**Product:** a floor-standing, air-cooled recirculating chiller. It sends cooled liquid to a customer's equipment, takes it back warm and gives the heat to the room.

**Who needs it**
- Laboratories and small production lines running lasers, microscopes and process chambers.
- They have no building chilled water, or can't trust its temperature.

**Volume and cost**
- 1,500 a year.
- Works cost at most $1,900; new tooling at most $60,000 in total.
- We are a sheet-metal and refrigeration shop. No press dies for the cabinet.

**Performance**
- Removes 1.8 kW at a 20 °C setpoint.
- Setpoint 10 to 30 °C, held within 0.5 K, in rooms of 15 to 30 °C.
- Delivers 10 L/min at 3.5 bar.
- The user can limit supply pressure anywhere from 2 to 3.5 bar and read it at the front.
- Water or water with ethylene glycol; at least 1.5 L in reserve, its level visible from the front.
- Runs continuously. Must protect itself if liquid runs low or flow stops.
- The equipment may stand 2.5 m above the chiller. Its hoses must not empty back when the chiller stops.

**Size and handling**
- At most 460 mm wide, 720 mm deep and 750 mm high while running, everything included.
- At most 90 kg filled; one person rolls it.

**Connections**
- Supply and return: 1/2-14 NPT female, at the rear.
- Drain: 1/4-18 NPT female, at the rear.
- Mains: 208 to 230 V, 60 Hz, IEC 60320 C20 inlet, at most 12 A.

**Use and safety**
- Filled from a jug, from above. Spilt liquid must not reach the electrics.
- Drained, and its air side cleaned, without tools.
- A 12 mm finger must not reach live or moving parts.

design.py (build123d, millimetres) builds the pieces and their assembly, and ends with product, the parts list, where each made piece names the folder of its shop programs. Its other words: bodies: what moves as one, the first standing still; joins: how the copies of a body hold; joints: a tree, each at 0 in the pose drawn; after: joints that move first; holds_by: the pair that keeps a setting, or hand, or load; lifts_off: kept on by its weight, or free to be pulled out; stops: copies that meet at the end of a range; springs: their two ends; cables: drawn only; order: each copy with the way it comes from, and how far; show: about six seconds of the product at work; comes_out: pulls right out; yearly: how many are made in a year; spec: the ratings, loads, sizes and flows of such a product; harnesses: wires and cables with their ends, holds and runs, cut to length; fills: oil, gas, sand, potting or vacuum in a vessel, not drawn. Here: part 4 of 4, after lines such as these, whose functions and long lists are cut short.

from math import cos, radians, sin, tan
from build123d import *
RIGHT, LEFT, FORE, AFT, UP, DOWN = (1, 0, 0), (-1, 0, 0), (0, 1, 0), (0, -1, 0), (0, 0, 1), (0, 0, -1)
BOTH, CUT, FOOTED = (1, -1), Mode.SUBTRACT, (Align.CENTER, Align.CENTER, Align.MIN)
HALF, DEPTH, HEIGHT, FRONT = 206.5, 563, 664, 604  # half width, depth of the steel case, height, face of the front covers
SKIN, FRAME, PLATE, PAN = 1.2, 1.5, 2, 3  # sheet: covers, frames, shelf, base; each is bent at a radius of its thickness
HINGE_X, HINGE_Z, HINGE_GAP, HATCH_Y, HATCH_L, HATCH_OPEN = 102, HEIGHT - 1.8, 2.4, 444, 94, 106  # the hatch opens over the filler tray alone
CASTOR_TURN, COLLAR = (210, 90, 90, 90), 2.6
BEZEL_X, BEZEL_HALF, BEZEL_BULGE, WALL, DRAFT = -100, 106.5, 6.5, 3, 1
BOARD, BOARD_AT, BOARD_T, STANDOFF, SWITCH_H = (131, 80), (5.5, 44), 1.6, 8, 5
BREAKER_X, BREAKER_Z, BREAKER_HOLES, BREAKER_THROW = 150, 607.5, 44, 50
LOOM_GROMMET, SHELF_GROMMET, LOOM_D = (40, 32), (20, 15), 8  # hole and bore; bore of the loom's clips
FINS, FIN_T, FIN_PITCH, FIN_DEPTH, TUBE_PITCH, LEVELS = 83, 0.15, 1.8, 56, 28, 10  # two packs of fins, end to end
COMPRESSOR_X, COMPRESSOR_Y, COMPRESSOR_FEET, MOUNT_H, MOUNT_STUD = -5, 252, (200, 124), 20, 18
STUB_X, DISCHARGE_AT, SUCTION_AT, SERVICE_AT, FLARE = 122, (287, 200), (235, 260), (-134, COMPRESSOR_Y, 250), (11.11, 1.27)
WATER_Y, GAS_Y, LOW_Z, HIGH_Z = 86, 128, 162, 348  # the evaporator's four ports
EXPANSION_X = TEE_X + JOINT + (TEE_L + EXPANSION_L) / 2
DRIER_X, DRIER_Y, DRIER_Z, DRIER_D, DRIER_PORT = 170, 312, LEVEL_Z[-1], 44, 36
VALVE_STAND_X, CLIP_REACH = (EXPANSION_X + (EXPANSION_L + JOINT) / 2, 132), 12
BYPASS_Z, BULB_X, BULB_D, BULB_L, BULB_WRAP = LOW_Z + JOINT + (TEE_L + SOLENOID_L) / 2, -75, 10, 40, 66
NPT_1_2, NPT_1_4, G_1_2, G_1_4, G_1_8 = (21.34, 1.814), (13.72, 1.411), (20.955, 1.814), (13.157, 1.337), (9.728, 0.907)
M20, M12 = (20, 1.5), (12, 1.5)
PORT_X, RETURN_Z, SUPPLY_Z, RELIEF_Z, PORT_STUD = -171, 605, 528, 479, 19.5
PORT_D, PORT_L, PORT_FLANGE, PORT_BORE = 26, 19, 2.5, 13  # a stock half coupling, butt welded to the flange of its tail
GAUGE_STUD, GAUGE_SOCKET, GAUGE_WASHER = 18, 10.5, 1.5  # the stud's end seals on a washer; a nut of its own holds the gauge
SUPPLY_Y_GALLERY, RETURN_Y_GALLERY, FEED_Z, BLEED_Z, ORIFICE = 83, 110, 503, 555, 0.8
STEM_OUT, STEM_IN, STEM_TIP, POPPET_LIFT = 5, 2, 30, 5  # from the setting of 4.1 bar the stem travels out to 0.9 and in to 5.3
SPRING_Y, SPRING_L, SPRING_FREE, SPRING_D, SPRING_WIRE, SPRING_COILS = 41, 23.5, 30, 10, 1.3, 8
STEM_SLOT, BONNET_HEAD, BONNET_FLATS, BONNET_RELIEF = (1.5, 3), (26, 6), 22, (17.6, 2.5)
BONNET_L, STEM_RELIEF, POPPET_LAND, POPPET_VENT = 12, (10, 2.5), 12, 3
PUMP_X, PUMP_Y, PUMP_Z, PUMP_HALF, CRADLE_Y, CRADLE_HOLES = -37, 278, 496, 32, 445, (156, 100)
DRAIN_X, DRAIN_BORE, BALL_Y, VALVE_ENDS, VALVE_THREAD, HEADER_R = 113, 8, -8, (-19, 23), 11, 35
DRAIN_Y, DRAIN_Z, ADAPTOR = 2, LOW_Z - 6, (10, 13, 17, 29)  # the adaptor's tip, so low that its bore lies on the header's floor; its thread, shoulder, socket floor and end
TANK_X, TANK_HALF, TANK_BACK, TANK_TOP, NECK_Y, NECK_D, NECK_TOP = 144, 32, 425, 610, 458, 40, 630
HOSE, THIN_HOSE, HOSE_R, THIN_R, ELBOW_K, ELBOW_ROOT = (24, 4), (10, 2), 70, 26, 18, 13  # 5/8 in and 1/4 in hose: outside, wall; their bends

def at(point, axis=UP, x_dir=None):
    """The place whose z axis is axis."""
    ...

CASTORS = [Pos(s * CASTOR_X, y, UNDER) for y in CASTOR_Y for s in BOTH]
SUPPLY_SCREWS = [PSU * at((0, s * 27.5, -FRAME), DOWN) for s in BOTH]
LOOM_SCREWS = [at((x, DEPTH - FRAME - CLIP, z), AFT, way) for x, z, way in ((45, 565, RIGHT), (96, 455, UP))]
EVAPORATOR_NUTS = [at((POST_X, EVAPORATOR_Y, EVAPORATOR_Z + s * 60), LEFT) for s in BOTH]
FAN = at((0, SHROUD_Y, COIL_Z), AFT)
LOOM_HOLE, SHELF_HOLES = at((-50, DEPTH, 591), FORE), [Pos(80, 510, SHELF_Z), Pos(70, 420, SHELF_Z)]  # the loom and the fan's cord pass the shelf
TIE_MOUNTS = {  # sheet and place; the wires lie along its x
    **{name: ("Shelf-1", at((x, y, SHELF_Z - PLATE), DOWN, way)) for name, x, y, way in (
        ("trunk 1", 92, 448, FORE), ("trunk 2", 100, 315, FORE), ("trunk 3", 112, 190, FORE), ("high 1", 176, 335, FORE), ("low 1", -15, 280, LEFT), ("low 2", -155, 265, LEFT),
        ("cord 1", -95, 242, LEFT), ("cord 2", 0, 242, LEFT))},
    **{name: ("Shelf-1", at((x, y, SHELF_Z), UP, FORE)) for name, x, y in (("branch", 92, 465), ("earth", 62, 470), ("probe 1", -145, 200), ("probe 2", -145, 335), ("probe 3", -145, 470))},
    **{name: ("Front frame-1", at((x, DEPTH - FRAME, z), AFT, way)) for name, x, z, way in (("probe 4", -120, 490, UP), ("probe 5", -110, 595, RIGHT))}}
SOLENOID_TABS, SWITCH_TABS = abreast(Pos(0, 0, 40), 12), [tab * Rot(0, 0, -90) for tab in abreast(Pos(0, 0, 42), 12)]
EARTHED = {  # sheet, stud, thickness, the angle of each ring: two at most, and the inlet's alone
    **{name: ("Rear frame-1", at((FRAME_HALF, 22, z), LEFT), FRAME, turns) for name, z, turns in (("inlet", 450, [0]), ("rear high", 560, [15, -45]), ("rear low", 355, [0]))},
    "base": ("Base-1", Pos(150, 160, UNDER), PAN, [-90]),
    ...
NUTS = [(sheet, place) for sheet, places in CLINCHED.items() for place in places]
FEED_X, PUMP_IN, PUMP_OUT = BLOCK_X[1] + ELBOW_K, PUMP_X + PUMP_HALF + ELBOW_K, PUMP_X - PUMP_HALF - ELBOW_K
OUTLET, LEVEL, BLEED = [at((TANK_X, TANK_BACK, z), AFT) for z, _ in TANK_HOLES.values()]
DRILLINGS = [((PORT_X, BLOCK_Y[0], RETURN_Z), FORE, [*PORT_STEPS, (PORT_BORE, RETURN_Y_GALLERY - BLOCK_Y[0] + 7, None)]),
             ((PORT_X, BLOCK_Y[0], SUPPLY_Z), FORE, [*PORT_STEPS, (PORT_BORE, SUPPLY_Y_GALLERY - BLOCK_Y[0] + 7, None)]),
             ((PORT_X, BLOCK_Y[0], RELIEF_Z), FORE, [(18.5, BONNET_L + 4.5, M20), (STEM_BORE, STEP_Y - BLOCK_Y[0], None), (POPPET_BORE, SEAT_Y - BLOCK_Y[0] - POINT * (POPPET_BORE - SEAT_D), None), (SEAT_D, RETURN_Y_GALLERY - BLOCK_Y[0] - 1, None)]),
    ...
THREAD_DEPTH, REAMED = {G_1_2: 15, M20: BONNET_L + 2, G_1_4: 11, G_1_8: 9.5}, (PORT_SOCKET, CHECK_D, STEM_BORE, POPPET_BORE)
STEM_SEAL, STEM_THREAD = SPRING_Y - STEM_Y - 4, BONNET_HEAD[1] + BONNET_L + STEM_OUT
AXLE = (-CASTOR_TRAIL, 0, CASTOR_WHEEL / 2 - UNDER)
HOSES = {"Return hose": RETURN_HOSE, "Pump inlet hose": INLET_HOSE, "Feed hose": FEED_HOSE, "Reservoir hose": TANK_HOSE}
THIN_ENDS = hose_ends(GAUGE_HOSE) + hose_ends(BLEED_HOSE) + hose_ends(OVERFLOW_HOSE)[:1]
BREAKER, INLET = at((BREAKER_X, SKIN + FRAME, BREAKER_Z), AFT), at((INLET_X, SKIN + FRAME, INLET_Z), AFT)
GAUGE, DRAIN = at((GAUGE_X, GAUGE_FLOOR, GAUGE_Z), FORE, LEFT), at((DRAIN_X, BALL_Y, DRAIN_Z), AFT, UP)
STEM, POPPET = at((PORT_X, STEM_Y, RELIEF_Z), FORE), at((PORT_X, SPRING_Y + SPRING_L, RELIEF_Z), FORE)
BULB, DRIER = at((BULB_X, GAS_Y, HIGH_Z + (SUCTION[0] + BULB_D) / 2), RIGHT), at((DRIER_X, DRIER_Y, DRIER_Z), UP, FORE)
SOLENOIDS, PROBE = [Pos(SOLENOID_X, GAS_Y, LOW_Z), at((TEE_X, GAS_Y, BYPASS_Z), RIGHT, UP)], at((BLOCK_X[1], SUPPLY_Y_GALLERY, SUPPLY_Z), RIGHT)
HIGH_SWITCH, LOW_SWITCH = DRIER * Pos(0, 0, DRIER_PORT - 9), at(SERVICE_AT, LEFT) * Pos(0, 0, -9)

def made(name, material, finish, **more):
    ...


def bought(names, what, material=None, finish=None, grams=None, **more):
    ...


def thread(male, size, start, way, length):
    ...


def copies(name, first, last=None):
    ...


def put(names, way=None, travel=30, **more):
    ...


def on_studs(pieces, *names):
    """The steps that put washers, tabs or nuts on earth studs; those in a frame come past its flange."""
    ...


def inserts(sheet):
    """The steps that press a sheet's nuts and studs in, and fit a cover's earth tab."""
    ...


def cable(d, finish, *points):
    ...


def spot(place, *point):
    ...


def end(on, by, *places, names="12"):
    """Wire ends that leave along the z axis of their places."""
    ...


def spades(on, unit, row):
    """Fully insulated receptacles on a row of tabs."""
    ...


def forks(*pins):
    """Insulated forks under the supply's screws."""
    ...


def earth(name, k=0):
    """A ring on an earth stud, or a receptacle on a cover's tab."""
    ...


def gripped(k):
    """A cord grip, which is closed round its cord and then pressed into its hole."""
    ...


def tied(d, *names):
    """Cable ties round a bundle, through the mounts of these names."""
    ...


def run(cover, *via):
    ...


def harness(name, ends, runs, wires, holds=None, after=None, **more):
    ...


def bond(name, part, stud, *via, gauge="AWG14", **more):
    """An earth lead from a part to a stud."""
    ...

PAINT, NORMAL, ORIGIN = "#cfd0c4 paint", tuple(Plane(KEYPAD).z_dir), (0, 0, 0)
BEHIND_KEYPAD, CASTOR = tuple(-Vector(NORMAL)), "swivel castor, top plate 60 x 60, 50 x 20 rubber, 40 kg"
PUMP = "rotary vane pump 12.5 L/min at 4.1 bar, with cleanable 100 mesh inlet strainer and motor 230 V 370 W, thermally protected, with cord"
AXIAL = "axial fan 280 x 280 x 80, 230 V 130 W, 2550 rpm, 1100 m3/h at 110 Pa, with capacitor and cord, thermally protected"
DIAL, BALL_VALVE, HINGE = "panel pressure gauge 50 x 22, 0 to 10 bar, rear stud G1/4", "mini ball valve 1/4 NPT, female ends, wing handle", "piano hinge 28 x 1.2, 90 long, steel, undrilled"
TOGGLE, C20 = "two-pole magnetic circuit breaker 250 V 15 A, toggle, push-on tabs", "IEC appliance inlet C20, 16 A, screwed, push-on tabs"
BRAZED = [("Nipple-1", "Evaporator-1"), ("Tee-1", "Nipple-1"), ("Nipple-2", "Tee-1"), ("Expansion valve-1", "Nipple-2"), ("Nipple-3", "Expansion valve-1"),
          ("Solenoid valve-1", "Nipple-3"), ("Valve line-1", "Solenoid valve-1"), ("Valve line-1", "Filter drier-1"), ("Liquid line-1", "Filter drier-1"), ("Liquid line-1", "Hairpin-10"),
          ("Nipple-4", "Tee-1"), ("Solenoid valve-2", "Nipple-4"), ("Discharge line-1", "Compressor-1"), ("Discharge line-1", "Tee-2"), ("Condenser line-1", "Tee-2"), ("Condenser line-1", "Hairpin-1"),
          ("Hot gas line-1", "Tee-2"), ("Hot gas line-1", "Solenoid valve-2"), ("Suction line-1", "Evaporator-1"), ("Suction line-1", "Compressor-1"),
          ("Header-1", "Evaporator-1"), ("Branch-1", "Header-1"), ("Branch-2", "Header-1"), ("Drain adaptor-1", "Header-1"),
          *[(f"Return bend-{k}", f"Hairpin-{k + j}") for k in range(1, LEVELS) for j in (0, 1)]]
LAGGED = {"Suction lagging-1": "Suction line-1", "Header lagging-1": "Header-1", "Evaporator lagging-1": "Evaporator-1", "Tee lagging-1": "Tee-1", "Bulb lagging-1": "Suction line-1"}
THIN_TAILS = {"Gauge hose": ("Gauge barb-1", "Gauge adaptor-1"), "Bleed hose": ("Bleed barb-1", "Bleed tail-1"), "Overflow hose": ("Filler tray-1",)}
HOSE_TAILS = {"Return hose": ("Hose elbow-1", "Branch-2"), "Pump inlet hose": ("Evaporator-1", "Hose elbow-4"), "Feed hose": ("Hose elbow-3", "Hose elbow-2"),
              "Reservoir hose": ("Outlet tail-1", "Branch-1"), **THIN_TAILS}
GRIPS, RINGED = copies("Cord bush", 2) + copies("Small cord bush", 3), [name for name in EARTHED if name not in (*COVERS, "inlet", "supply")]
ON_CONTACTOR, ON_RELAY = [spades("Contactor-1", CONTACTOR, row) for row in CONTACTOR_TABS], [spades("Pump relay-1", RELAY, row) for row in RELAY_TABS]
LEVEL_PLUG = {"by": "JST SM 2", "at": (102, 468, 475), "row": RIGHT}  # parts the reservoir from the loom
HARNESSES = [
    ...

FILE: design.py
    bond("Front frame", earth("front low"), earth("deck wall"), 110, (57, 548, 430), (62, 510, 414), "earth", 110, (86, 432, 412), (88, 392, 415), holds=tied(3.5, "earth")),
    bond("Top cover", earth("top"), earth("front high"), 150, (54, 510, 652), (75, 497, 630), (88, 540, 615), gauge="AWG16"),  # the covers' leads are long enough to be plugged by hand
    bond("Right panel", earth("right"), earth("rear high", 1), 150, (184, 112, 595), (180, 95, 575), (182, 55, 588), gauge="AWG16"),
    bond("Left panel", earth("left"), earth("front left"), 150, (-184, 452, 595), (-180, 458, 562), (-180, 495, 570), gauge="AWG16"),
    harness("Control loom", {**{f"J{k}": {"board": "Control board-1", "ref": f"J{k}"} for k in range(1, 6)},
                             "supply": forks("-V", "+V"), "contactor": ON_CONTACTOR[4], "relay": ON_RELAY[4],
                             "liquid": spades("Solenoid valve-1", SOLENOIDS[0], SOLENOID_TABS), "hot gas": spades("Solenoid valve-2", SOLENOIDS[1], SOLENOID_TABS),
                             "high": spades("Pressure switch-1", HIGH_SWITCH, SWITCH_TABS),
                             "low": end("Low-pressure switch-1", "flag 6.3", *[LOW_SWITCH * tab * at((2, 0, 5), RIGHT, UP) for tab in SWITCH_TABS]),  # flags keep its wires off the louvres
                             "level": {**LEVEL_PLUG, "out": FORE, "mates": "Level switch lead.plug"}},
            [["J1", 50, "fan-out"], ["J2", 45, "fan-out"], ["J3", 45, "fan-out"], *[[plug, length, (-85, 572, 582), spot(LOOM_HOLE, 10, 0, 0), "fan-out"] for plug, length in (("J4", 135), ("J5", 150))],
             run("braid", "fan-out", 150, (-20, 515, 625), (10, 535, 605), "clip 1", 150, (80, 552, 562), "clip 2"),  # its slack lets the bezel be plugged before it is screwed on
             run("sleeve", "clip 2", 115, (94, 530, 422), "branch", 115, "grip", 40, "coils"), run("twisted", "clip 2", 105, (98, 532, 436), "level"),
             ["coils", 80, (112, 295, 452), (110, 282, 440), "supply"], ["coils", 65, "contactor"], ["coils", 60, (75, 322, 452), "relay"],
             run("braid", "clip 2", 145, spot(SHELF_HOLES[0], 0, 0, 0), (86, 485, 384), "trunk 1", 135, "trunk 2", 127, "trunk 3", 130, (114, 165, 360), "valves"),
             run("sleeve", "trunk 1", 150, "high 1", 220, (176, 314, 340), "high"), run("sleeve", "trunk 2", 135, "low 1", 143, "low 2", 150, (-172, 262, 365), "low"),
             ["valves", 75, "liquid"], ["valves", 140, (45, 128, 240), "hot gas"]],
            [["VIN", "supply.+V", "J1.1", "AWG22 red", 1.1], ["GND", "supply.-V", "J1.2", "AWG22 black", 1.1],
             ["SAFE", "J2.1", "contactor.1", "AWG22 orange", 0.17], ["OUT1", "J2.2", "contactor.2", "AWG22 grey", 0.17],
             ["+24V", "J2.3", "relay.1", "AWG22 red", 0.08], ["OUT2", "J2.4", "relay.2", "AWG22 violet", 0.08],
             ["+24V", "J3.1", "liquid.1", "AWG22 red", 0.25], ["OUT3", "J3.2", "liquid.2", "AWG22 white", 0.25],
             ["+24V", "J3.4", "hot gas.1", "AWG22 red", 0.25], ["OUT4", "J3.5", "hot gas.2", "AWG22 brown", 0.25],
             ["+24V", "J4.1", "high.1", "AWG22 red", 0.17], ["LINK", "high.2", "low.1", "AWG22 pink", 0.17], ["SAFE", "low.2", "J4.3", "AWG22 orange", 0.17],
             ["FLOAT", "J5.1", "level.1", "AWG24 white", 0.01], ["GND", "J5.3", "level.2", "AWG24 black", 0.01]],
            {"fan-out": {"at": (-45, 535, 596), "along": (0.4, -0.8, 0.4)}, "grip": gripped(4), "coils": {"at": (96, 336, 462), "along": AFT}, "valves": {"at": (108, 145, 280), "along": DOWN},
             **{f"clip {k}": {"by": f"Loom clip-{k}", "after": f"Loom clip-{k}", "at": spot(place, 0, CLIP_REACH, LOOM_D / 2), "along": tuple(Plane(place).x_dir)} for k, place in enumerate(LOOM_SCREWS, 1)},
             **tied(5.5, "branch", "trunk 1", "trunk 2", "trunk 3"), **tied(4, "high 1", "low 1", "low 2")}),
    harness("Level switch lead", {"switch": end("Level switch-1", "lead", LEVEL * Pos(0, 0, 24)), "plug": {**LEVEL_PLUG, "out": AFT, "mates": "Control loom.level"}},
            [run("twisted", "switch", 100, (130, 392, 482), (108, 406, 480), "plug")], [["FLOAT", "switch.1", "plug.1", "AWG24 black", 0.01], ["GND", "switch.2", "plug.2", "AWG24 black", 0.01]]),
    harness("Probe lead", {"probe": end("Temperature probe-1", "lead", PROBE * Pos(0, 0, 16)), "J6": {"board": "Control board-1", "ref": "J6"}},  # on the side away from the mains
            [["probe", 70, (-119, 88, 526), (-118, 104, 510), "hose", 145, (-130, 155, 470), (-143, 170, 420), "probe 1", 136, "probe 2", 136, "probe 3", 145, (-124, 530, 418), "probe 4", 125, (-130, 553, 575), "probe 5",
              135, (-75, 535, 600), spot(LOOM_HOLE, -8, 0, 0), (-75, 570, 578), "J6"]], [],
            {"hose": {"tie": "Feed hose-1", "after": "Feed hose-1", "at": (FEED_X + HOSE[0] / 2 + 1.5, 120, FEED_Z), "along": FORE}, **tied(3, *[f"probe {k}" for k in range(1, 6)])},
            cables=[{"kind": "2x0.14 cable", "d": 3, "from": "probe", "to": "J6", "cores": [["RTD", "1", "1", "red", 0.001], ["GND", "2", "2", "white", 0.001]]}])]

product = {
    "name": "Air-cooled recirculating chiller",
    "yearly": 1500,
    "pieces": {
        **{k: v for name in ("Base", "Rear frame", "Front frame", "Side panel", "Top cover", "Hatch", "Rear grille", "Front grille", "Trim", "Breaker guard")
           for k, v in made(name, "steel DC01", PAINT).items()},
        **{k: v for name in ("Shelf", "End plate", "Shroud", "Evaporator post", "Header stand", "Valve stand", "Pipe hanger", "Switchgear deck", "Switchgear hood")
           for k, v in made(name, "galvanised steel DX51D", "zinc steel").items()},
        **{k: v for name in ("Return bend", "Nipple", "Discharge line", "Condenser line", "Liquid line", "Valve line", "Hot gas line", "Suction line", "Header")
           for k, v in made(name, "copper", "copper").items()},
        **made("Hairpin", "copper", "copper", set=True),
        **made("Plug clamp", "steel DC01", "blackened steel"),
        **made("Bezel", "ABS V0", "#cfd0c4 plastic"),
        **made("Overlay", "PC", "#1d55b4 plastic"),
        **made("Display lens", "acrylic", "#2a1c1c plastic"),
        **made("Key mat", "silicone", "white plastic"),
        **made("Control board", "FR4", "green"),
        **made("Fin pack", "aluminium 3003-H14", "aluminium"),
        **made("Branch", "brass C360", "brass"),
        **made("Drain adaptor", "brass C360", "brass", threads=[thread(True, NPT_1_4, ORIGIN, UP, ADAPTOR[0])]),
        **made("Manifold", "acetal (POM)", "black plastic", threads=[thread(False, t, mouth, way, THREAD_DEPTH[t]) for mouth, way, steps in DRILLINGS for _, _, t in steps if t]),
        **made("Port tail", "stainless steel 304", "stainless steel"),
        **made("Port bracket", "stainless steel 304", "stainless steel"),
        **made("Relief stem", "brass C360", "brass", threads=[thread(True, M12, (0, 0, -STEM_THREAD), UP, STEM_THREAD - STEM_RELIEF[1])]),
        **made("Relief bonnet", "brass C360", "blackened brass", threads=[thread(True, M20, (0, 0, BONNET_L), DOWN, BONNET_L - BONNET_RELIEF[1]), thread(False, M12, (0, 0, BONNET_L), DOWN, BONNET_L + BONNET_HEAD[1])]),
        **made("Poppet", "brass C360", "brass"),
        **made("Relief spring", "stainless steel 304", "stainless steel"),
        **made("Reservoir", "HDPE", "#e4e4ea plastic"),
        **made("Reservoir cap", "PP", "white plastic"),
        **made("Filler tray", "PP", "white plastic"),
        **bought("Castor plate, Castor fork", CASTOR, "zinc steel", "zinc steel", 90),
        **bought("Castor wheel", CASTOR, "rubber", "#3c3c3c rubber", 33),
        **bought("Hinge leaf, Hatch leaf", HINGE, "mild steel", PAINT, 14),
        **bought("Ball stud", "ball stud M4, ball 6", "zinc steel", "zinc steel", 3, threads=[thread(True, (4, 0.7), ORIGIN, DOWN, 6)]),
        **bought("Stud grommet", "open grommet 8 x 4.5, groove 1.2", "rubber EPDM", "black rubber", 0.4),
        **bought("Loom grommet", "open grommet 40 x 32, groove 1.5", "rubber EPDM", "black rubber", 4),
        **bought("Shelf grommet", "open grommet 20 x 15, groove 2", "rubber EPDM", "black rubber", 1),
        **bought("Cord seal", "split grommet 20 x 6, groove 2, closes round a 6 mm cord", "rubber EPDM", "black rubber", 2),
        **bought("Tie mount", "push-in cable tie mount, hole 4.8, for sheet to 2 mm", "PA6", "black plastic", 0.5),
        **bought("Neck grommet", "open grommet 46 x 39.5, groove 2", "rubber EPDM", "black rubber", 4),
        **bought("Edge strip", "clip-on edge protector 5 x 9.5 with steel core, for 1 to 2 mm sheet, cut to length", "rubber EPDM", "black rubber", 6),
        **bought("Cord bush", "split snap-in cord grip bush, hole 14, for 7 to 8 mm", "PA6", "black plastic", 1),
        **bought("Small cord bush", "split snap-in cord grip bush, hole 14, for 5 to 6 mm", "PA6", "black plastic", 1),
        **bought("Loom clip", "P-clip 8 mm, band 10 x 1.2, nylon, M4", "PA6", "black plastic", 1, flexible=True),
        **bought("Pipe clip", "P-clip 8 mm, band 10 x 1.2, heat-stabilised nylon, M4", "PA6", "black plastic", 1, flexible=True),
        **bought("Drier clip", "P-clip 44 mm, band 12 x 1, nylon, M4", "PA6", "black plastic", 3, flexible=True),
        **bought("Standoff", "brass spacer M3 x 8, tapped through", "brass", "brass", 1.3, threads=[thread(False, (3, 0.5), ORIGIN, UP, STANDOFF)]),
        **bought("Gauge case", DIAL, "brass", "chrome", 80, threads=[thread(True, G_1_4, ORIGIN, DOWN, GAUGE_STUD)]),
        **bought("Gauge dial", DIAL, "aluminium", "white paint", 3),
        **bought("Gauge pointer", DIAL, "aluminium", "black paint", 0.2),
        **bought("Gauge window", DIAL, "acrylic", "clear", 3),
        **bought("Gauge nut", "brass back nut G1/4, 17 x 4", "brass", "brass", 4, threads=[thread(False, G_1_4, ORIGIN, UP, 4)]),
        **bought("Gauge adaptor", "brass hose tail G1/4 female, for 6 mm hose", "brass", "brass", 22, threads=[thread(False, G_1_4, ORIGIN, UP, GAUGE_SOCKET)]),
        **bought("Gauge barb", "brass hose tail G1/4 male with O-ring, for 6 mm hose", "brass", "brass", 20, threads=[thread(True, G_1_4, ORIGIN, DOWN, 8)]),
        **bought("Bleed barb", "brass hose tail G1/4 male with O-ring and 0.8 mm orifice, for 6 mm hose", "brass", "brass", 20, threads=[thread(True, G_1_4, ORIGIN, DOWN, 8)]),
        **bought("Outlet tail", "spin-weld hose tail, for 16 mm hose", "HDPE", "white plastic", 4),
        **bought("Bleed tail", "spin-weld hose tail, for 6 mm hose", "HDPE", "white plastic", 1),
        **bought("Level boss", "spin-weld boss G1/2", "HDPE", "white plastic", 6, threads=[thread(False, G_1_2, (0, 0, 10), DOWN, 10 + WALL)]),
        **bought("Level switch", "side-entry float switch G1/2 with gasket, reed contact 24 V, with leads", "PP", "white plastic", 20, threads=[thread(True, G_1_2, ORIGIN, DOWN, 13)]),
        **bought("Hose elbow", "brass swivel hose tail elbow G1/2 with O-ring, for 16 mm hose", "brass", "brass", 85, threads=[thread(True, G_1_2, ORIGIN, DOWN, 12)]),
        **bought("Breaker", TOGGLE, "bakelite", "black plastic", 150, threads=[thread(False, (3, 0.5), (0, s * BREAKER_HOLES / 2, 0), DOWN, 8) for s in BOTH]),
        **bought("Breaker toggle", TOGGLE, "PA6", "black plastic", 2),
        **bought("Power inlet", C20, "PA6-GF30 V0", "black plastic", 18),
        **bought("Inlet blade", C20, "brass", "nickel", 1.2),
        **bought("Earth tab", "push-on tab 6.3 x 0.8, bent 90 degrees, hole 4.3", "brass", "tin", 1),
        **bought("Contactor", "contactor 2-pole 25 A, coil 24 V DC 4 W, screwed, twin push-on tabs", "PA6-GF30 V0", "dark grey plastic", 250),
        **bought("Pump relay", "power relay 2-pole 25 A, coil 24 V DC 2 W, screwed, twin push-on tabs", "PA6-GF30 V0", "black plastic", 90),
        **bought("Power supply", "chassis power supply 230 V to 24 V 25 W, fused, 78 x 51 x 28", "aluminium", "aluminium", 170,
                 threads=[thread(False, (3, 0.5), screw.position + (0, 0, FRAME), UP, 4) for screw in SUPPLY_SCREWS]),
        **bought("Fan frame", AXIAL, "aluminium", "black paint", 1500),
        **bought("Fan rotor", AXIAL, "steel", "black paint", 600),
        **bought("Compressor", "hermetic compressor R134a 230 V 1200 W, with start relay, overload and cord", "steel", "black paint", 21000, threads=[thread(True, FLARE, SERVICE_AT, RIGHT, 9)]),

        **bought("Compressor mount", "rubber buffer mount 25 x 20 M6, two studs 18 mm", "rubber NR on steel", "black rubber", 30,
                 threads=[thread(True, (6, 1), ORIGIN, DOWN, MOUNT_STUD), thread(True, (6, 1), (0, 0, MOUNT_H), UP, MOUNT_STUD)]),
        **bought("Evaporator", "brazed plate heat exchanger 76 x 220, 22 plates, 30 bar", "stainless steel 316", "stainless steel", 1700,
                 threads=[thread(True, (6, 1), nut.position + (FRAME, 0, 0), LEFT, 10) for nut in EVAPORATOR_NUTS]),
        **bought("Tee", "copper tee 5/16 in, for brazing", "copper", "copper", 9),
        **bought("Expansion valve", "thermostatic expansion valve R134a 2.5 kW, adjustable, set to 5 K superheat, 5/16 in sockets", "brass", "brass", 260),
        **bought("Sensing bulb", "sensing bulb on the expansion valve's capillary", "copper", "copper", 15),
        **bought("Bulb strap", "copper bulb strap 10 x 0.5", "copper", "copper", 3, flexible=True),
        **bought("Solenoid valve", "refrigerant solenoid valve 24 V DC 6 W, normally closed, 5/16 in sockets, push-on tabs", "brass", "brass", 240),
        **bought("Filter drier", "filter-drier 5/16 in sockets, with access port", "copper", "copper", 170, threads=[thread(True, FLARE, (0, 0, DRIER_PORT), DOWN, 9)]),
        **bought("Pressure switch", "high-pressure cut-out switch 20 bar, 1/4 in flare, push-on tabs", "brass", "black plastic", 40, threads=[thread(False, FLARE, ORIGIN, UP, 9)]),
        **bought("Low-pressure switch", "low-pressure cut-out switch, opens at 2.0 to 2.2 bar, 1/4 in flare, push-on tabs", "brass", "black plastic", 40, threads=[thread(False, FLARE, ORIGIN, UP, 9)]),
        **bought("Suction lagging, Header lagging, Evaporator lagging, Tee lagging, Bulb lagging", "foam insulating tape 50 x 5", "foam", "black rubber", 15),
        **bought("Drain valve", BALL_VALVE, "brass", "chrome", 62, threads=[thread(False, NPT_1_4, (0, 0, z), way, VALVE_THREAD) for z, way in zip(VALVE_ENDS, (UP, DOWN))]),
        **bought("Drain handle", BALL_VALVE, "PA6", "black plastic", 7),  # one with its plated brass ball and stem
        **bought("P-clip", "P-clip 32 mm, band 12 x 0.8, steel, M4", "zinc steel", "zinc steel", 10, flexible=True),
        **bought("Port", "half coupling 1/2 NPT, 26 x 19, stainless 304, for welding", "stainless steel 304", "stainless steel", 36, threads=[thread(False, NPT_1_2, (0, 0, PORT_L), DOWN, PORT_L)]),
        **bought("Port seal", "ORING 16.5x2", "rubber EPDM"),
        **bought("Stem seal", "ORING 12.5x2", "rubber EPDM"),
        **bought("Gauge seal", "flat gauge washer G1/4, EN 837, 5.4 x 9.5 x 1.5", "copper", "copper", 0.6),
        **bought("Check valve", "insert check valve 15 x 17.5, with its O-ring, opens at 0.3 bar", "acetal (POM)", "white plastic", 2),
        **bought("Temperature probe", "Pt1000 temperature sensor G1/8 with O-ring and lead, sheath 4 x 12", "stainless steel 316", "stainless steel", 20, threads=[thread(True, G_1_8, ORIGIN, DOWN, 8)]),
        **bought("Pump head", PUMP, "brass", "brass", 1200, threads=[thread(False, G_1_2, (s * PUMP_HALF, 0, 0), (-s, 0, 0), 13) for s in BOTH]),
        **bought("Pump motor", PUMP, "steel", "black paint", 8500),
        **bought("Reservoir strap", "cable tie 9 x 610, nylon, 780 N", "PA6", "white plastic", 7, flexible=True),
        **bought(", ".join(HOSES), "braided hose 16 x 24, 17 bar, cut to length", "soft PVC rubber", "#b9b4a2 plastic", flexible=True, tube=HOSE[0]),  # plasticised PVC
        **bought("Gauge hose, Bleed hose", "braided hose 6 x 10, 17 bar, cut to length", "soft PVC rubber", "#b9b4a2 plastic", flexible=True, tube=THIN_HOSE[0]),
        **bought("Overflow hose", "rubber hose 6 x 10, to 120 C, cut to length", "rubber EPDM", "black rubber", flexible=True, tube=THIN_HOSE[0]),  # it may lean on the discharge line's tee
        **bought("Hose clamp", "hose clamp 22 to 25, band 7", "PA6", "#d8b21c plastic", 2, flexible=True),
        **bought("Small hose clamp", "hose clamp 9 to 11, band 6", "stainless steel 304", "stainless steel", 1, flexible=True),
        **bought("Base rivet", "steel blind rivet 4 x 10, dome, zinc steel, grip 4.5 to 6.5", "mild steel", "zinc steel", 1.5, set=True),
        **bought("Shelf rivet", "steel blind rivet 4 x 8, dome, zinc steel, grip 2.5 to 4.5", "mild steel", "zinc steel", 1.3, set=True),
        **bought("Toothed washer, Earth washer", "toothed lock washer DIN 6797 A, 4.3 x 8 x 0.5", "spring steel", "zinc steel", 0.1),  # bites through the paint; its teeth are not drawn
        **bought("Clinch nut", "CLINCH M4"),
        **bought("Thread-locked castor bolt", "ISO4017 M6x10"),
        **bought("Pump bolt", "ISO4017 M6x16"),
        **bought("Side bolt", "ISO4017 M4x8"),
        **bought("Compressor nut, Mount nut, Pump nut, Evaporator nut", "ISO7040 M6"),
        **bought("Manifold bolt", "ISO4017 M5x45"),
        **bought("Manifold washer", "ISO7089 M5"),
        **bought("Manifold nut", "ISO7040 M5"),
        **bought("Grille screw, Cover screw, Side screw, Condenser screw, Shroud screw, Trim screw, Clip screw", "ISO7045 M4x6"),
        **bought("Thread-locked fan screw, Contactor screw, Drier screw, Hood screw", "ISO7045 M4x8"),
        **bought("Board screw, Supply screw", "ISO7045 M3x5"),
        **bought("Breaker screw", "ISO7045 M3x8"),
        **bought("Plug clamp screw, Inlet screw", "ISO7045 M3x12"),
        **bought("Plug clamp nut", "ISO4032 M3"),
        **bought("Inlet nut", "ISO10511 M3"),
        **bought("Standoff screw", "ISO10642 M3x6"),
        **bought("Bezel screw", "TAPPING 4.2x13"),
        **bought("Port stud", "STUD M4x10", finish=PAINT),  # their flush heads are painted with the panel
        **bought("Earth stud", "STUD M4x12"),
        **bought("Earth nut, Port nut", "ISO10511 M4")},
    "bodies": {"frame": ["Base-1"], "fan": ["Fan rotor-1"], "hatch": ["Hatch-1", "Hatch leaf-1"],
               "toggle": ["Breaker toggle-1"], "drain": ["Drain handle-1"], "stem": ["Relief stem-1", "Stem seal-1"], "poppet": ["Poppet-1"], "cap": ["Reservoir cap-1"], "pointer": ["Gauge pointer-1"],
               **{f"{part} {k}": [f"Castor {part}-{k}"] for part in ("fork", "wheel") for k in range(1, 5)}},
    "joins": [*[[*pair, "solder"] for pair in BRAZED],  # torch brazed under nitrogen
              *[[hairpin, other, "crimp"] for hairpin in copies("Hairpin", LEVELS) for other in copies("Fin pack", 2) + copies("End plate", 2)],  # expanded in their holes by a mandrel
              ["Hinge leaf-1", "Top cover-1", "weld"], ["Hatch leaf-1", "Hatch-1", "weld"],  # spot welded
              ["Overlay-1", "Bezel-1", "glue"], ["Display lens-1", "Overlay-1", "glue"],
              *[[f"Clinch nut-{k}", sheet, "press"] for k, (sheet, _) in enumerate(NUTS, 1)], *[[f"Earth stud-{k}", sheet, "press"] for k, (sheet, *_) in enumerate(EARTHED.values(), 1)],
              *[[stud, "Rear frame-1", "press"] for stud in copies("Port stud", 4)], *[[f"Port tail-{k}", other, "weld"] for k in (1, 2) for other in (f"Port-{k}", "Port bracket-1")],  # to the bracket on its inner side
              *[[fitting, "Reservoir-1", "weld"] for fitting in ("Outlet tail-1", "Bleed tail-1", "Level boss-1")],  # spin welded
              *[[*pair, "glue"] for pair in LAGGED.items()], *[["Tee lagging-1", nipple, "glue"] for nipple in copies("Nipple", 2)],  # the tape is self-adhesive
              ["Bulb strap-1", "Suction line-1", "tie"], ["Bulb strap-1", "Sensing bulb-1", "tie"], ["Reservoir strap-1", "Reservoir-1", "tie"], ["Reservoir strap-1", "Shelf-1", "tie"],  # straps drawn tight
              *[[f"Stud grommet-{k}", other, "snap"] for k in range(1, 5) for other in ("Front grille-1", f"Ball stud-{k}")],
              ["Edge strip-1", "Shelf-1", "clamp"], ["Loom grommet-1", "Front frame-1", "snap"], ["Neck grommet-1", "Filler tray-1", "snap"], ["Neck grommet-1", "Reservoir-1", "press"],
              *[[bush, "Switchgear deck-1", "snap"] for bush in GRIPS], *[[grommet, "Shelf-1", "snap"] for grommet in ("Shelf grommet-1", "Cord seal-1")],
              *[[f"Tie mount-{k}", sheet, "snap"] for k, (sheet, _) in enumerate(TIE_MOUNTS.values(), 1)],
              *[[f"{hose}-1", tail, "clamp"] for hose, tails in HOSE_TAILS.items() for tail in tails],
              *[[f"Hose clamp-{2 * k + j}", f"{hose}-1", "clamp"] for k, hose in enumerate(HOSES) for j in (1, 2)],
              *[[f"Small hose clamp-{k}", f"{hose}-1", "clamp"] for k, hose in enumerate([hose for hose, tails in THIN_TAILS.items() for _ in tails], 1)]],
    "joints": [{"name": "fan", "type": "hinge", "on": "frame", "moves": "fan", "at": list(FAN.position), "axis": AFT},
               {"name": "hatch", "type": "hinge", "on": "frame", "moves": "hatch", "at": [HINGE_X, HATCH_Y, HINGE_Z], "axis": AFT, "range": [0, HATCH_OPEN], "holds_by": "hand"},
               {"name": "cap", "type": "slide", "on": "frame", "moves": "cap", "at": [TANK_X, NECK_Y, NECK_TOP], "axis": UP, "range": [0, 40], "comes_out": True, "lifts_off": True, "after": {"hatch": HATCH_OPEN}},
               {"name": "breaker", "type": "hinge", "on": "frame", "moves": "toggle", "at": list(BREAKER.position), "axis": RIGHT, "range": [0, BREAKER_THROW], "holds_by": ["Breaker-1", "Breaker toggle-1"]},
               {"name": "drain", "type": "hinge", "on": "frame", "moves": "drain", "at": list(DRAIN.position), "axis": UP, "range": [0, 90], "holds_by": ["Drain valve-1", "Drain handle-1"]},
               {"name": "relief setting", "type": "screw", "on": "frame", "moves": "stem", "at": list(STEM.position), "axis": FORE, "pitch": M12[1],
                "range": [-STEM_OUT / M12[1] * 360, STEM_IN / M12[1] * 360], "holds_by": ["Stem seal-1", "Manifold-1"]},
               {"name": "relief", "type": "slide", "on": "frame", "moves": "poppet", "at": list(POPPET.position), "axis": AFT, "range": [0, POPPET_LIFT], "holds_by": "load"},
               {"name": "gauge", "type": "hinge", "on": "frame", "moves": "pointer", "at": list(GAUGE.position), "axis": AFT, "range": [0, 270], "holds_by": "load"},
               *[{"name": f"swivel {k}", "type": "hinge", "on": "frame", "moves": f"fork {k}", "at": list(place.position), "axis": UP} for k, place in enumerate(CASTORS, 1)],
               *[{"name": f"wheel {k}", "type": "hinge", "on": f"fork {k}", "moves": f"wheel {k}", "at": list(axle.position), "axis": list(Plane(axle).z_dir)}
                 for k, (place, turn) in enumerate(zip(CASTORS, CASTOR_TURN), 1) for axle in [place * Rot(0, 0, turn) * at(AXLE, FORE)]]],
    "stops": [{"joint": "hatch", "at": 0, "between": ["Hatch-1", "Side panel-1"]}, {"joint": "hatch", "at": HATCH_OPEN, "between": ["Hatch-1", "Top cover-1"]},
              {"joint": "relief setting", "at": -STEM_OUT / M12[1] * 360, "between": ["Relief stem-1", "Relief bonnet-1"]},
              {"joint": "relief setting", "at": STEM_IN / M12[1] * 360, "between": ["Relief stem-1", "Manifold-1"]},
              {"joint": "relief", "at": 0, "between": ["Poppet-1", "Manifold-1"]}, {"joint": "relief", "at": POPPET_LIFT, "between": ["Poppet-1", "Relief stem-1"]}],
    "springs": [{"copy": "Relief spring-1", "from": ["stem", [PORT_X, SPRING_Y, RELIEF_Z]], "to": ["poppet", list(POPPET.position)]}],
    "cables": [cable(2, "copper", (EXPANSION_X, GAS_Y, LOW_Z + 48), (-4, 135, 222), (-6, 152, 245), (-20, 146, 362), spot(BULB, 0, 0, BULB_WRAP / 2 + 4), spot(BULB, 0, 0, BULB_L / 2))],  # the bulb's capillary
    "harnesses": HARNESSES,
    "order": [
        {"group": "stem", "steps": [put("Relief stem-1"), put("Stem seal-1", FORE)]},
        {"group": "plug clamp", "steps": [put("Plug clamp-1"), put("Plug clamp screw-1", RIGHT, 40), put("Plug clamp nut-1", LEFT, 40)]},
        *[{"group": sheet.lower(), "steps": [put(sheet), *inserts(sheet)]} for sheet in ("Front frame-1", "Trim-1", "End plate-1", "End plate-2", "Shroud-1", "Header stand-1", "Valve stand-1", "Valve stand-2", "Pipe hanger-1", "Side panel-1", "Side panel-2")],
        {"group": "condenser", "steps": [put("@end plate-2"), put(copies("Hairpin", LEVELS), LEFT, 350), put("Fin pack-2", RIGHT, 330), put("Fin pack-1", RIGHT, 180), put("@end plate-1", RIGHT),
                                         put(copies("Return bend", LEVELS - 1), RIGHT), put("@shroud-1", AFT, 120), put(copies("Shroud screw", 4), AFT, 80),
                                         put("Fan frame-1, Fan rotor-1", AFT), put(copies("Thread-locked fan screw", 4), AFT, 100)]},
        {"group": "liquid line", "steps": [put("Filter drier-1"), put("Liquid line-1", FORE), put("Valve line-1", AFT)]},
        {"group": "discharge line", "steps": [put("Tee-2"), put("Discharge line-1", AFT), put("Condenser line-1", FORE)]},
        {"group": "evaporator", "steps": [put("Evaporator post-1"), put("Evaporator-1", RIGHT, 40), put(copies("Evaporator nut", 2), LEFT)]},
        {"group": "header", "steps": [put("Header-1"), put(copies("Branch", 2), UP), put("Drain adaptor-1", AFT)]},
        {"group": "manifold", "steps": [put("Manifold-1"), put("Poppet-1", AFT, 100), put("Relief spring-1", AFT, 80), put("@stem", AFT, 60), put("Relief bonnet-1", AFT),
                                        put(copies("Check valve", 2), AFT, 50), put("Hose elbow-1", DOWN, 50), put("Hose elbow-2", RIGHT),
                                        put("Gauge barb-1", DOWN, 50), put("Temperature probe-1", RIGHT, 60), put("Bleed barb-1", RIGHT, 50)]},
        {"group": "ports", "steps": [put("Port bracket-1"), put(copies("Port tail", 2), AFT), put(copies("Port", 2), AFT), put(copies("Port seal", 2), FORE, 60)]},
        {"group": "rear panel", "steps": [put("Rear frame-1"), *inserts("Rear frame-1"), put(copies("Port stud", 4), AFT), put("@ports", FORE, 60), put(copies("Port nut", 4), FORE, 70),
                                          put("@manifold", FORE, 90), put(copies("Manifold bolt", 2), RIGHT, 60), put(copies("Manifold washer", 2), LEFT), put(copies("Manifold nut", 2), LEFT),
                                          put("Breaker-1, Breaker toggle-1", path=[[0, 7.5, 0], [0, 4, -4.5], [0, 60, 0]]), put("Breaker guard-1", path=[[0, -7, 0], [0, -8, 4], [0, -30, 0]]), put(copies("Breaker screw", 2), AFT, 40),
                                          put(["Power inlet-1", *copies("Inlet blade", 3)], FORE, 60), put("@plug clamp", AFT), put(copies("Inlet screw", 2), AFT, 40), put(copies("Inlet nut", 2), FORE, 40),
                                          *on_studs("washer nut", "inlet")]},
        {"group": "controls", "steps": [put("Bezel-1"), put(copies("Standoff screw", 5), NORMAL), put(copies("Standoff", 5), BEHIND_KEYPAD, 60), put("Key mat-1", BEHIND_KEYPAD, 60),
                                        put("Control board-1", BEHIND_KEYPAD, 60), put(copies("Board screw", 5), BEHIND_KEYPAD, 60), put("Display lens-1", NORMAL), put("Overlay-1", NORMAL),
                                        put("Gauge case-1, Gauge dial-1, Gauge pointer-1, Gauge window-1", FORE, 60), put("Gauge nut-1", AFT), put("Gauge seal-1", AFT), put("Gauge adaptor-1", AFT)]},
        {"group": "pump", "steps": [put("Pump head-1, Pump motor-1"), put("Hose elbow-3", LEFT, 60), put("Hose elbow-4", RIGHT, 60)]},
        {"group": "deck", "steps": [put("Switchgear deck-1"), *inserts("Switchgear deck-1"), put("Power supply-1", path=[[0, 0, 5], [0, -20, 0], [0, 0, 120]]), put(copies("Supply screw", 2), DOWN),
                                    put("Contactor-1, Pump relay-1", UP, 120), put(copies("Contactor screw", 4), UP, 120), *on_studs("washer nut", "supply")]},
        {"group": "shelf", "steps": [put("Shelf-1"), *inserts("Shelf-1"), put("Edge strip-1", DOWN), put("Shelf grommet-1", UP), put("@deck", UP), put(copies("Shelf rivet", 6, 9), UP, 130),
                                     put("@pump", UP), put(copies("Pump bolt", 4), UP, 210), put(copies("Pump nut", 4), DOWN)]},
        {"group": "reservoir", "steps": [put("Reservoir-1"), put("Outlet tail-1, Bleed tail-1, Level boss-1", AFT), put("Level switch-1", AFT, 90)]},
        {"group": "tray", "steps": [put("Filler tray-1"), put("Neck grommet-1", UP)]},
        {"group": "top", "steps": [put("Top cover-1"), put("Hinge leaf-1, Hatch leaf-1", DOWN), put("Hatch-1", UP), *inserts("Top cover-1")]},
        {"group": "intake", "steps": [put("Front grille-1"), put(copies("Stud grommet", 4), AFT)]},
        put("Base-1"), *inserts("Base-1"),
        *[put([f"Castor {part}-{k}" for part in ("plate", "fork", "wheel")], DOWN, 40) for k in range(1, 5)],
        put("Thread-locked castor bolt-1", path=[[0, 0, -11], [0, 60, 0], [0, 0, -80]]), put(copies("Thread-locked castor bolt", 2, 16), DOWN, 90),
        put("@front frame-1", UP), put(copies("Base rivet", 3), DOWN, 90),
        put("@condenser", path=[[0, -45, 0], [0, 0, 600]]), put(copies("Condenser screw", 4), FORE, 50),
        put(copies("Compressor mount", 4), UP, 600), put(copies("Mount nut", 4), DOWN, 90), put("Compressor-1", UP, 600), put(copies("Compressor nut", 4), UP, 600),
        put("@evaporator", UP, 600), put(copies("Base rivet", 4, 5), DOWN, 90),
        *[put(name, RIGHT, 350) for name in ("Nipple-1", "Tee-1", "Nipple-2", "Expansion valve-1", "Nipple-3", "Solenoid valve-1")],
        put("@valve stand-1", AFT, 170), put("@valve stand-2", path=[[22, 0, 0], [0, 0, 500]]), put(copies("Base rivet", 6, 9), DOWN, 90),
        put("@liquid line", RIGHT, 90), put("@discharge line", RIGHT, 110), put("Nipple-4", UP, 500), put("Solenoid valve-2", UP, 500), put("Hot gas line-1", UP, 500), put("Suction line-1", RIGHT, 350), put("@header", RIGHT, 350),
        put(copies("Pipe clip", 3), in_place="opened"), put(copies("Clip screw", 4, 5), UP, 60), put("Clip screw-6", RIGHT, 60), put("Drier clip-1", in_place="opened"), put("Drier screw-1", UP, 60),
        put("Pipe clip-4", in_place="opened"), put("@pipe hanger-1", UP, 330), put("Clip screw-7", DOWN, 60),
        put("Pressure switch-1", path=[[0, 0, 15], [80, 0, 0]]), put("Low-pressure switch-1", LEFT, 80), put("Sensing bulb-1", UP, 320), put("Bulb strap-1", in_place="tied"),
        *[put(foam, in_place="wound") for foam in LAGGED],
        put("@header stand-1", path=[[0, 0, 0.5], [0, -120, 0]]), put(copies("Base rivet", 10, 11), DOWN, 90), put("P-clip-1", in_place="opened"), put("Clip screw-3", AFT, 130),
        put("Drain valve-1, Drain handle-1", AFT),
        put(copies("Ball stud", 4), FORE, 50), put("Loom grommet-1", FORE, 50),
        put("@trim-1", FORE, 50), put(copies("Trim screw", 4), AFT, 30),
        put("@shelf", path=[[0, -40, 0], [0, 0, 300]]), put("Shelf rivet-1, Shelf rivet-3", LEFT), put("Shelf rivet-2", RIGHT), put(copies("Shelf rivet", 10, 11), UP, 90),
        put("@reservoir", FORE, 240), put("Reservoir strap-1", in_place="tied"), put("@tray", UP, 60), put("Reservoir cap-1", UP, 40),
        put("@rear panel", AFT, 160), put("Shelf rivet-4", RIGHT), put("Shelf rivet-5", LEFT), put(copies("Base rivet", 12, 13), AFT),
        *on_studs("washer", *RINGED), *on_studs("nut", *RINGED), put(GRIPS[:2], AFT), put(GRIPS[2:], path=[[0, 10, 0], [0, 0, 200]]), put("Cord seal-1", UP), put(copies("Loom clip", 2), in_place="opened"), put(copies("Clip screw", 2), AFT),
        put("Switchgear hood-1", UP, 110), put(copies("Hood screw", 2), UP), put("@controls", FORE, 70), put(copies("Bezel screw", 4), AFT, 60),
        *[put(f"{hose}-1", in_place="threaded") for hose in HOSE_TAILS],  # bent into place and pushed onto their barbs
        put(copies("Hose clamp", 8), in_place="opened"), put(copies("Small hose clamp", len(THIN_ENDS)), in_place="opened"),
        put("@side panel-1", RIGHT, 60), put("@side panel-2", LEFT, 60), put(copies("Side screw", 4), UP), put(copies("Side bolt", 4), DOWN, 40),
        put("@top", path=[[0, -7, 0], [0, 0, 40]]), put("Rear grille-1", AFT, 50), put(copies("Toothed washer", 10), AFT, 40),
        put(copies("Cover screw", 2), AFT, 40), put(copies("Grille screw", 8), AFT, 40), put("@intake", FORE, 60)],
    "show": [{"move": {"breaker": BREAKER_THROW}, "seconds": 0.2}, {"move": {"hatch": HATCH_OPEN}, "seconds": 0.7}, {"move": {"hatch": 0}, "seconds": 0.5}, {"move": {"breaker": 0}, "seconds": 0.2}, {"light": True, "seconds": 0.2},
             {"move": {"fan": 1080, "gauge": 110, "relief": 0.5}, "seconds": 1.4, "steady": True}, {"move": {"fan": 2160, "relief setting": 360, "gauge": 140}, "seconds": 1.4, "steady": True},
             {"move": {"breaker": BREAKER_THROW, "gauge": 0, "relief": 0}, "seconds": 0.5}, {"light": False, "seconds": 0.1}, {"move": {"drain": 90}, "seconds": 0.8}],
    "fills": [{"in": "Reservoir-1", "of": "water", "litres": 1.8}],
    "spec": {"size": [2 * HALF, None, HEIGHT], "volts": 230, "watts": 2000, "range_c": [5, 35], "bar": 4.1, "rpm": 2550, "meets": ["water", "ethylene glycol"],  # 610 deep without ports and drain
             "wetted": ["Manifold-1", "Poppet-1", "Relief stem-1", "Relief spring-1", "Stem seal-1", "Header-1", "Drain adaptor-1", "Drain valve-1", "Reservoir-1", "Evaporator-1", "Pump head-1",
                        "Temperature probe-1", "Gauge barb-1", "Gauge adaptor-1", "Gauge seal-1", "Gauge case-1", "Bleed barb-1", "Bleed tail-1", "Outlet tail-1", "Level boss-1", "Level switch-1",
                        "Filler tray-1", "Neck grommet-1", *copies("Hose elbow", 4), *[f"{hose}-1" for hose in HOSE_TAILS],
                        *[copy for name in ("Port", "Port tail", "Port seal", "Check valve", "Branch") for copy in copies(name, 2)]],
             "mates": [["Port-1", "1/2 NPT"], ["Port-2", "1/2 NPT"], ["Drain valve-1", "1/4 NPT"], ["Power inlet-1", "IEC 60320 C20"]],
             "loads": [{"in": "Manifold-1", "bar": 6}, {"in": "Suction line-1", "bar": 10.3}, *[{"in": f"{name}-1", "bar": 20.7} for name in ("Hairpin", "Discharge line", "Condenser line", "Liquid line", "Valve line", "Hot gas line")]],
             "flows": [{"of": "water", "bar": 4.1, "in": [PORT_X, -5, RETURN_Z], "out": [PORT_X, -5, SUPPLY_Z], "bore": 10},
                       {"of": "R134a", "bar": 20.7, "in": [STUB_X - 20, *DISCHARGE_AT], "out": [STUB_X - 20, *SUCTION_AT], "bore": 5}]},
}
